Our customers turn steel and cast iron on CNC lathes, and they keep asking us for the tip as well as the holder. I want our own trigon turning insert, the three-nosed kind, for the size 08 holders they already have. The pocket walls are square to the shim and suit a 12.7 ±0.08 mm inscribed circle with 80° noses. The clamping bore is 5.16 ±0.08 mm, and the working nose must stand 4.76 ±0.13 mm above the shim. Nose radius is 1.6 mm, because their programs are written for it. The holders set the nose at a 95° approach, tilt the insert 6° down in both directions and pull on the bore with about 1,500 N. Some use a lever, some a top clamp.

Everyday work is up to 1.2 mm deep at 0.25 mm a turn, 200 to 400 m/min, dry or under emulsion. Forgings run out of round, so now and then an edge sees 3 mm at 0.1 mm a turn. It mustn't chip when that happens, and the swarf has to break instead of wrapping round the chuck. I'd like ten minutes of cutting from an edge, and the operator should see at a glance which edges are used. Pockets never get properly cleaned, so a little grit mustn't upset the seating.

We expect to sell 500,000 a year. It's a mid-priced product and buyers compare the price per cutting edge, so get as many out of each insert as the holder allows. We're an ordinary carbide tool maker: powder room, presses, injection moulding, furnaces, grinding, spark erosion, edge finishing, brazing and vacuum coating, with outside suppliers for steel bodies, ceramics, high-speed steel and laser marking.

**Design reasoning**

**What the cut and the holder ask**

At about 2,000 N per mm² of chip section in steel, the everyday cut gives 2,000 × 1.2 × 0.25 = 600 N. The out-of-round case has a thinner chip, which takes more force for its section: at about 2,800 N per mm² it gives 2,800 × 3 × 0.1 = 840 N. I rate the insert at 1.5 mm and 0.3 mm a turn, which is 900 N down on the nose, half more than the everyday cut. I allow an estimated 400 N of feed force. The clamp adds 1,500 N on the bore wall.

The holder fixes the outline, the bore and the height of the working nose. What remains is the number of faces that cut, how the insert sits, the shape of the edges and chipbreaker, the material and the process.

**Decisions**

1. **Both faces cut.** A one-sided insert could sit on a full flat base, but it gives three edges. Square flanks allow the same outline on both faces, and the holder's 6° tilt provides the clearance. The insert weighs 8.6 g, so six edges use 1.4 g of carbide each. Three edges would use at least 2.9 g each.

2. **Idle noses hang clear of the shim.** If the insert sat on its rim, the unused edges would carry the cut. I therefore seat it on pads that stand 0.12 mm beyond the noses on both faces. The working nose is 4.76 mm above the opposite pads either way up, and the height over the pads is 4.88 mm.

3. **Pads reach toward the noses.** A round boss that left room for the chip pockets could reach only about 4.3 mm from the axis. The nose tip is at 8.99 mm, so 900 N would tip the insert with 900 × 4.7 = 4.2 N m. A T-shaped pad behind each nose reaches 6.67 mm, and the moment drops to 900 × 2.3 = 2.1 N m. With friction of 0.15, the lever alone resists with 0.15 × 1,500 × 9.2 = 2.1 N m, which only balances the cut. The pocket walls add to that, but their share must be worked out before release.

4. **Gaps for grit.** A smaller heart-shaped pad stands at each blunt corner, which makes six pads in one plane. Round-bottomed channels between them run in to a ring sunk 0.4 mm around the bore. Grit has somewhere to go, and the lip of the bore can't touch the shim.

5. **A positive rake inside a tilted holder.** A flat face would cut at about -6°. Behind a flat land 0.1 mm wide, the rake at each nose falls at 20° to 0.15 mm below the edge, so about 14° remains at the nose. The land supports the edge and leaves room for a rounding of 0.04 mm.

6. **A bead for light cuts.** At a 95° approach the nose arc covers 1.6 × (1 − cos 95°) = 1.74 mm of depth, so the everyday cut never leaves it. Each nose has a low flat seat, and a curved bead 0.14 mm high crests about 1.5 mm behind the tip to curl the thin chip. A hollow ramp behind it rises to the T-pad.

7. **A falling edge for deep cuts, on one face.** At 3 mm the cut runs about 1.3 mm past the nose arc. There the upper edge falls away from the nose, which bends the chip's cross-section and should help it snap. The edge goes on through two dips with a rib between them. The first dip is deepest 2.9 mm past the arc, and that point meets the work only in cuts of about 4.6 mm, so I take no credit for it here. The lower edge stays straight and keeps its 20° rake throughout. All six noses are alike in everyday cuts, but the two faces differ in deep ones.

8. **Relief within a quarter of the height.** The chip pockets are set no deeper than 1.2 mm, against 4.88 / 4 = 1.22 mm. At least 2.48 mm of carbide remains between opposite pockets. Counting only that thickness across the 5.4 mm wide section at the end of the pad, the bending stress is 6 × 900 × 2.3 / (5.4 × 2.48²) = 374 N/mm². Carbide of this kind bears about 2,000.

9. **Cobalt-bonded tungsten carbide.** High-speed steel softens near 600 °C, and the chip may reach an estimated 1,000 °C at these speeds. Ceramic takes the heat but is more likely to chip when an out-of-round forging hits it. Carbide with 5 to 9% cobalt lies between them.

10. **Three layers, gold outside.** About 6 µm of TiCN resists wear, 6 µm of alumina slows the heat and 1 µm of TiN gives the gold colour. A used edge shows as a dark band on it.

**Shaping it half a million times a year**

- **Pressing and sintering.** Grinding six chipbreakers into plain blanks would take far too long at this volume. Injection moulding could form them, but it adds binder removal, and nothing here needs an undercut. Two punches, a straight die and a core rod form everything in one stroke.
- **What the press asks.** Flanks and bore are upright. All relief opens toward a punch, with sloping walls; the T-pad's wall spreads 0.95 mm over 1.2 mm of depth. The land at the rim spares the punch a feather edge.
- **Shrinkage.** Tools are cut about 1.22 times larger: 12.7 × 1.22 = 15.5 mm for the die's inscribed circle and 6.3 mm for the rod. The flanks stay as sintered and the coat adds about 0.03 mm, so (0.08 − 0.03) / 12.7 = 0.4% is all the oversize that sintering may leave on the inscribed circle. Every batch is weighed before the furnace.
- **Grinding.** Only the pads are ground, with about 0.06 mm of stock on each face. Their walls run on through the stock, so the outline survives.
- **Edges and coat.** The edges are rounded before coating, since a coat flakes from a sharp edge. The faces are smoothed afterwards.

**Bought in**

- Carbide powder, pressing lubricant and coating materials. The holder, shim and clamp belong to the customer.

**From powder to pocket**

1. Mill and dry the powder, press, weigh and sinter.
2. Grind the pads on both faces.
3. Round the edges, wash, coat and smooth the faces.
4. Inspect and pack. There is nothing to assemble.
5. At the lathe, blow out the pocket, set the insert on the shim, push it against both walls and clamp it. Turn it by 120° for the next nose, and flip it after three.

**Check against the brief**

| Target | Verdict |
|---|---|
| Inscribed circle 12.7 ±0.08 mm | Met at nominal size: 12.70, about 12.73 coated; sintering spread to be tested |
| Bore 5.16 ±0.08 mm | Met at nominal size: 5.16, about 5.13 coated, which leaves 0.05 mm for sintering spread, not yet measured; cylindrical for 3.6 mm |
| Nose above shim 4.76 ±0.13 mm | Met at all six as drawn: 4.76, about 4.79 coated; the spread from pressing and grinding is still to be checked |
| 80° noses, 1.6 mm radius | Met |
| As many edges as the holder allows | Met: six |
| Cutting loads without chipping | Bending met at 900 N; shock on the edge to be tested |
| Seating under a 1,500 N clamp, lever or top clamp | To be tested; it relies on friction of 0.15 |
| Swarf breaks, everyday and at 3 mm | To be tested on both faces |
| 200 to 400 m/min, dry or wet | To be tested in steel and in cast iron |
| Ten minutes an edge | To be tested; I estimate 15 |
| Used edges visible | Gold layer provided; to be tested |
| Grit in the pocket | Channels provided; to be tested |
| 500,000 a year | Process suits it; press and furnace time to be planned |
| Mid price | Not costed; the cost per edge has to be worked out |

Weak spots:

- Three of the six edges form a deep chip differently from the other three. If the straight ones don't break it at 3 mm, the lower punch must be reshaped.
- Coated, the height over the pads is about 4.91 mm. The standard height is taken at the nose, but a top clamp sees the extra 0.15 mm. Its travel and grip at that height must be checked on the customers' holders before release.
- Edge life depends on the rounding and on the layers, neither of which shows in a size check. Both need their own inspection.

design.py (build123d, millimetres) builds the pieces and their assembly, and ends with product, the parts list, where each made piece names the folder of its shop programs. Its other words: bodies: what moves as one, the first standing still; order: each copy with the way it comes from, and how far; stands: false if it is held, hung or bolted down; mounted: what a wall, door or bench holds; part_of: the larger machine; yearly: how many are made in a year; spec: the ratings, loads, sizes and flows of such a product.

FILE: design.py
"""Trigon turning insert WNMG 080416: one pressed, sintered and coated carbide body."""
from math import radians, sin, tan

from build123d import *


# Flanks and pads fit a WNMG 08 pocket, the bore its lever or top clamp (ISO 3364)
INSCRIBED_D, BORE_D = 12.7, 5.16
THICKNESS = 4.76  # from each of the six noses to the pads of the opposite face (ISO 1832)
NOSES, NOSE_ANGLE, NOSE_R = 3, 80, 1.6
BLUNT_ANGLE, BLUNT_R = 160, 3

# Cutting edge; drops and depths count from the plane of the pads, but the rake's depth from the edge
EDGE_DROP = 0.12
LAND, RAKE_ANGLE, RAKE_DEPTH = 0.1, 20, 0.15
HONE_R = 0.04  # left to the edge finishing

# Wave of the upper edge: distance from the nose radius, depth, rake angle, step down behind the rake
WAVE = [(-0.4, 0.05, 18, 0), (0.7, 0.22, 18, 0), (1.5, 0.36, 14, 0), (2.1, 0.6, 10, 0), (2.5, 0.94, 7, 0),
        (2.9, 1.08, 7, 0), (3.3, 0.95, 7, 0.04), (3.6, 0.72, 7, 0.11), (4.0, 0.57, 7, 0.15), (4.4, 0.66, 7, 0.11),
        (4.9, 0.91, 7, 0), (5.5, 0.7, 7, 0), (6.0, 0.38, 7, 0), (6.4, 0.21, 7, 0), (6.9, 0.2, 7, 0)]
STEP_WIDTH = 0.15
RUN_OUT = [(0, 0), (0.6, 0.02), (1.1, 0.22), (1.6, 0.7), (2.3, 1)]  # distance behind the step, share of the wave lost
RUN_OUT_DEPTH = 0.2

# Chip pocket, as control points of its sections: distance from the nose radius, lip behind the wave (inset, depth),
# floor (depth), rear rim (inset); kept within a quarter of the height for one punch
POCKET = [(1.1, (0.3, 0.15), 0.24, 1.35),
          (1.5, (0.15, 0.3), 0.68, 1.8),
          (2.0, (0.12, 0.51), 0.92, 2.05),
          (2.5, (0.12, 0.92), 1.16, 2.08),
          (3.0, (0.15, 1.02), 1.2, 1.95),
          (3.5, (0.25, 0.6), 0.8, 1.6),
          (4.0, (0.4, 0.15), 0.2, 1.3)]
LOWER_LIP = (0.5, 0.2)  # behind the straight edge, which keeps its whole land and rake
POCKET_FLOOR = (0.45, 0.6, 0.75)  # start, middle and end of the floor, as shares of the pocket's width

# Channel from behind the second dip up to the ring: inset, depth, half width
CHANNEL_AT = 4.95
CHANNEL = [(*LOWER_LIP, 0.7), (1.3, 0.96, 0.8), (2.1, 0.7, 0.6), (2.8, 0.2, 0.85)]

PAD_RISE = 0.08  # the sloping walls run on through the grinding stock
RIM_RISE, HEADROOM = 0.1, 1  # of the reliefs, above the pads

# T-pad behind each nose: half its outline (radial, sideways), its wall (depth, flare) and its hollow ramp
T_PAD = [(6.9, 0), (6.8, 0.45), (6.5, 0.76), (6.0, 0.9), (5.4, 1.12), (4.9, 1.45), (4.55, 2.0),
         (4.32, 2.45), (3.98, 2.58), (3.55, 2.3), (3.3, 1.3), (3.3, 0)]
T_WALL = [(-PAD_RISE, -0.05), (0.6, 0.38), (1.2, 0.95)]
RAMP_AT, RAMP_ANGLE, RAMP_R = 6.67, 35, 1.2
CHEEK_AT, CHEEK_R, CHEEK_DEPTH, CHEEK_ANGLE = 6.45, 1.52, 0.5, 33  # a cone that flanks the ramp

# Heart pad at each blunt corner: an oval that the ring cuts into
HEART_AT, HEART_LONG_R, HEART_SHORT_R = 4.2, 1.4, 0.92
HEART_WALL = [(-PAD_RISE, -0.04), (0.6, 0.33), (1.06, 0.75)]

# Blends at the feet of the cheek, T-pad and heart pad on the wave: distance from the nose radius, inset, height
FEET, FOOT_R = [(0.7, 0.85, -0.35), (3.9, 1.2, -0.7), (5.7, 0.85, -0.6)], 0.25

# Sunken ring: a sixth of its outline (radius, angle from the nose) and its coved wall
RING = [(3.97, 0), (4.02, 12), (4.17, 24), (4.34, 34), (4.28, 42), (4.12, 49), (4.15, 55), (4.25, 60)]
RING_DEPTH = 0.4
RING_WALL = [(-PAD_RISE, 0.03), (0.26, -0.2), (RING_DEPTH, -0.48)]

# Chip bead round the seat of each nose
BEAD_AT, BEAD_R, BEAD_ARC = 8.4, 0.87, 170
BEAD_H, BEAD_SECTION_R = 0.14, 0.22

# Mouth of the bore
MOUTH_D, LEDGE_D, MOUTH_DEPTH, LEDGE_FILLET = 6.5, 5.6, 0.35, 0.2
LOWER_MOUTH_DEPTH = 0.1

SECTOR = 180 / NOSES
NOSE_CORNER = INSCRIBED_D / 2 / sin(radians(NOSE_ANGLE / 2))
BLUNT_CORNER = INSCRIBED_D / 2 / sin(radians(BLUNT_ANGLE / 2))
NOSE_CENTRE = NOSE_CORNER - NOSE_R / sin(radians(NOSE_ANGLE / 2))
NOSE_TIP = [0, -NOSE_CENTRE - NOSE_R, THICKNESS]  # the working nose, as assembled
HEIGHT = THICKNESS + EDGE_DROP  # over the pads
RAKE_WIDTH = RAKE_DEPTH / tan(radians(RAKE_ANGLE))
RAKE_END = LAND + RAKE_WIDTH
SEAT_DEPTH = EDGE_DROP + RAKE_DEPTH
FLANK = Pos(NOSE_CENTRE, 0) * Rot(Z=180 - NOSE_ANGLE / 2) * Pos(0, -NOSE_R)  # x along an edge, y inward


def polar(radius, angle):
    return Vector(radius, 0).rotate(Axis.Z, angle)


def trigon():
    """The outline, with one nose along +x."""
    with BuildSketch() as outline:
        Polygon(*[polar(r, SECTOR * k) for k, r in enumerate([NOSE_CORNER, BLUNT_CORNER] * NOSES)], align=None)
        fillet(outline.vertices().sort_by_distance((0, 0, 0))[NOSES:], NOSE_R)
        fillet(outline.vertices().sort_by_distance((0, 0, 0))[:NOSES], BLUNT_R)
    return outline.sketch


def flared(points, wall):
    """A smooth closed outline, carried down along a flaring wall."""
    neighbours = zip(points[-1:] + points, points[1:] + points[:1])
    outward = [(b - a).normalized().rotate(Axis.Z, -90) for a, b in neighbours]
    with BuildPart() as body:
        for depth, flare in wall:
            with BuildSketch(Plane.XY.offset(-depth)):
                with BuildLine():
                    Spline([p + n * flare for p, n in zip(points, outward)], periodic=True)
                make_face()
        loft()
    return body.part


def trough(curve, points):
    """The room above a curve."""
    with BuildSketch() as section:
        with BuildLine():
            curve(*points)
            Polyline(points[-1], (points[-1][0], HEADROOM), (points[0][0], HEADROOM), points[0])
        make_face()
    return section.sketch


def ripple(*points):
    """A spline that runs evenly along x, so that a loft through several doesn't twist."""
    add(Edge.make_spline([Vector(p) for p in points], parameters=[x for x, _ in points]))


def wave():
    """The fall, two dips and rib of an upper edge, with its land and rake; the rib steps down behind them."""
    edge = [(x, -depth) for x, depth, *_ in WAVE]
    heel = [(x, -depth - (RAKE_WIDTH - STEP_WIDTH) * tan(radians(angle))) for x, depth, angle, _ in WAVE]
    foot = [(x, -depth - RAKE_WIDTH * tan(radians(angle)) - step) for x, depth, angle, step in WAVE]
    floor = [(RAKE_END + behind, [(x, z - lost * (z + RUN_OUT_DEPTH)) for x, z in foot]) for behind, lost in RUN_OUT]
    rake = [(-LAND, edge), (LAND, edge), (RAKE_END - STEP_WIDTH, heel), floor[0]]
    with BuildPart() as relief:
        for sections in (rake, floor):
            for inset, points in sections:
                with BuildSketch(Plane.XZ.offset(-inset)):
                    add(trough(ripple, points))
            loft(ruled=sections is rake)
    return FLANK * relief.part


def pocket(wavy):
    """The chip pocket between an edge and its T-pad."""
    with BuildPart() as relief:
        for x, upper_lip, depth, rim in POCKET:
            lip, lip_depth = upper_lip if wavy else LOWER_LIP
            floor = [(lip + share * (rim - lip), -depth) for share in POCKET_FLOOR]
            with BuildSketch(Plane.YZ.offset(x)):
                add(trough(Bezier, [(lip, -lip_depth), *floor, (rim, RIM_RISE)]))
        loft()
    return FLANK * relief.part


def channel():
    """The round-bottomed gap between a T-pad and a heart pad."""
    with BuildPart() as relief:
        for inset, depth, half_width in CHANNEL:
            with BuildSketch(Plane.XZ.offset(-inset)), Locations((CHANNEL_AT, 0)):
                add(trough(Spline, [(-half_width, PAD_RISE), (0, -depth), (half_width, PAD_RISE)]))
        loft()
    return FLANK * relief.part


def t_pad():
    with BuildPart() as pad:
        add(flared([Vector(x, -y) for x, y in T_PAD[-2:0:-1]] + [Vector(p) for p in T_PAD], T_WALL))
        with BuildSketch(Pos(CHEEK_AT, 0, -CHEEK_DEPTH) * Rot(Z=180)):
            Circle(CHEEK_R)
        extrude(amount=CHEEK_DEPTH + PAD_RISE, taper=90 - CHEEK_ANGLE)
        with BuildSketch(Plane.XZ), Locations(Vector(RAMP_AT, 0) + polar(RAMP_R, 90 - RAMP_ANGLE)):
            Circle(RAMP_R)
        extrude(amount=NOSE_R, both=True, mode=Mode.SUBTRACT)
    return pad.part


def heart_pad():
    with BuildPart() as pad:
        for depth, flare in HEART_WALL:
            with BuildSketch(Rot(Z=SECTOR) * Pos(HEART_AT, 0, -depth)):
                Ellipse(HEART_LONG_R + flare, HEART_SHORT_R + flare, rotation=180)
        loft()
    return pad.part


def ring():
    third = RING + [(r, 2 * SECTOR - angle) for r, angle in RING[-2:0:-1]]
    return flared([polar(r, angle + 2 * SECTOR * k) for k in (-1, 0, 1) for r, angle in third], RING_WALL)


def bead():
    """A round bead with ball ends, open toward the nose."""
    with BuildPart() as arc:
        with BuildSketch(Plane.XZ), Locations((BEAD_R, 0)):
            Circle(BEAD_SECTION_R)
        revolve(revolution_arc=BEAD_ARC)
        with Locations(*arc.faces().filter_by(GeomType.PLANE)):
            Sphere(BEAD_SECTION_R, arc_size1=0, align=None)
    return Pos(BEAD_AT, 0, BEAD_H - BEAD_SECTION_R - SEAT_DEPTH) * Rot(Z=180 - BEAD_ARC / 2) * arc.part


def bore(mouth_depth):
    """The clamping bore, with its ledge and chamfer."""
    ledge = -RING_DEPTH - mouth_depth
    with BuildPart() as hole:
        with BuildSketch(Plane.YZ) as profile:
            Polygon((0, -RING_DEPTH), (0, -THICKNESS), (BORE_D / 2, -THICKNESS), (BORE_D / 2, ledge),
                    (LEDGE_D / 2, ledge), (MOUTH_D / 2, -RING_DEPTH), align=None)
            fillet(profile.vertices().sort_by(Axis.X)[-2], LEDGE_FILLET)
        revolve()
    return hole.part


def sector(wavy):
    """A third of either half: one nose and its two wavy or straight edges, with the pads in the plane z = 0."""
    with BuildPart() as body:
        with BuildSketch(Plane.XY.offset(-EDGE_DROP)):
            add(trigon())
        extrude(amount=EDGE_DROP - HEIGHT / 2)
        # Land and rake
        with BuildSketch(Plane.XY.offset(-EDGE_DROP)):
            if wavy:
                with Locations(Pos(NOSE_CENTRE, 0) * Rot(Z=-90)):
                    Circle(NOSE_R - LAND)
            else:
                offset(trigon(), amount=-LAND)
        extrude(amount=-RAKE_DEPTH, taper=90 - RAKE_ANGLE, mode=Mode.SUBTRACT)
        if wavy:
            add(wave(), mode=Mode.SUBTRACT)
        # Pads and chipbreaker
        add(t_pad())
        add(heart_pad())
        add(bead())
        add(pocket(wavy), mode=Mode.SUBTRACT)
        add(channel(), mode=Mode.SUBTRACT)
        add(ring(), mode=Mode.SUBTRACT)
        add(bore(MOUTH_DEPTH if wavy else LOWER_MOUTH_DEPTH), mode=Mode.SUBTRACT)
        # Neutral hand: one edge mirrors the other
        split(bisect_by=Plane.XZ, keep=Keep.BOTTOM)
        split(bisect_by=Plane.XZ.rotated((0, 0, SECTOR)))
        if wavy:
            fillet([body.edges().sort_by_distance((FLANK * Pos(p)).position)[0] for p in FEET], FOOT_R)
        mirror(about=Plane.XZ)
    return body.part


def make_insert(stock=0):
    """The insert; stock is what is still to be ground off the pads of each face."""
    top = Pos(Z=HEIGHT) * sector(wavy=True)
    # Behind its straight edge the underside has the same noses, pads, pockets, channels and ring
    underside = Rot(X=180) * sector(wavy=False)
    with BuildPart() as insert:
        with PolarLocations(0, NOSES):
            add([top, underside])
        split(bisect_by=Plane.XY.offset(-stock))
        split(bisect_by=Plane.XY.offset(HEIGHT + stock), keep=Keep.BOTTOM)
    return insert.part


if __name__ == "__main__":
    assembly = Compound(children=[
        Location((0, 0, 0), (0, 0, -90)) * make_insert(),  # Insert-1
    ])

product = {
    "name": "Trigon turning insert WNMG 080416",
    "yearly": 500000,
    "part_of": "lathe tool holder",
    # Cobalt-bonded carbide, gold all over
    "pieces": {"Insert": {"folder": "insert", "material": "tungsten carbide", "finish": "#dcbc50 pvd metal"}},
    "bodies": {"insert": ["Insert-1"]},
    "stands": False, "mounted": ["Insert-1"],  # in use it is clamped in the pocket of its holder
    "order": [{"put": ["Insert-1"]}],
    "spec": {
        "size": [16, 15.4, HEIGHT],
        "grams": 8.6,
        "mates": [["Insert-1", "WNMG 08"]],
        # Cutting and feed force in steel, 1.5 deep at 0.3 a turn, and the clamp's pull on the bore
        "loads": [{"on": "Insert-1", "newtons": 900, "way": [0, 0, -1], "at": NOSE_TIP},
                  {"on": "Insert-1", "newtons": 400, "way": [1, 1, 0], "at": NOSE_TIP},
                  {"on": "Insert-1", "newtons": 1500, "way": [0, 1, 0], "at": [0, BORE_D / 2, THICKNESS / 2]}],
    },
}
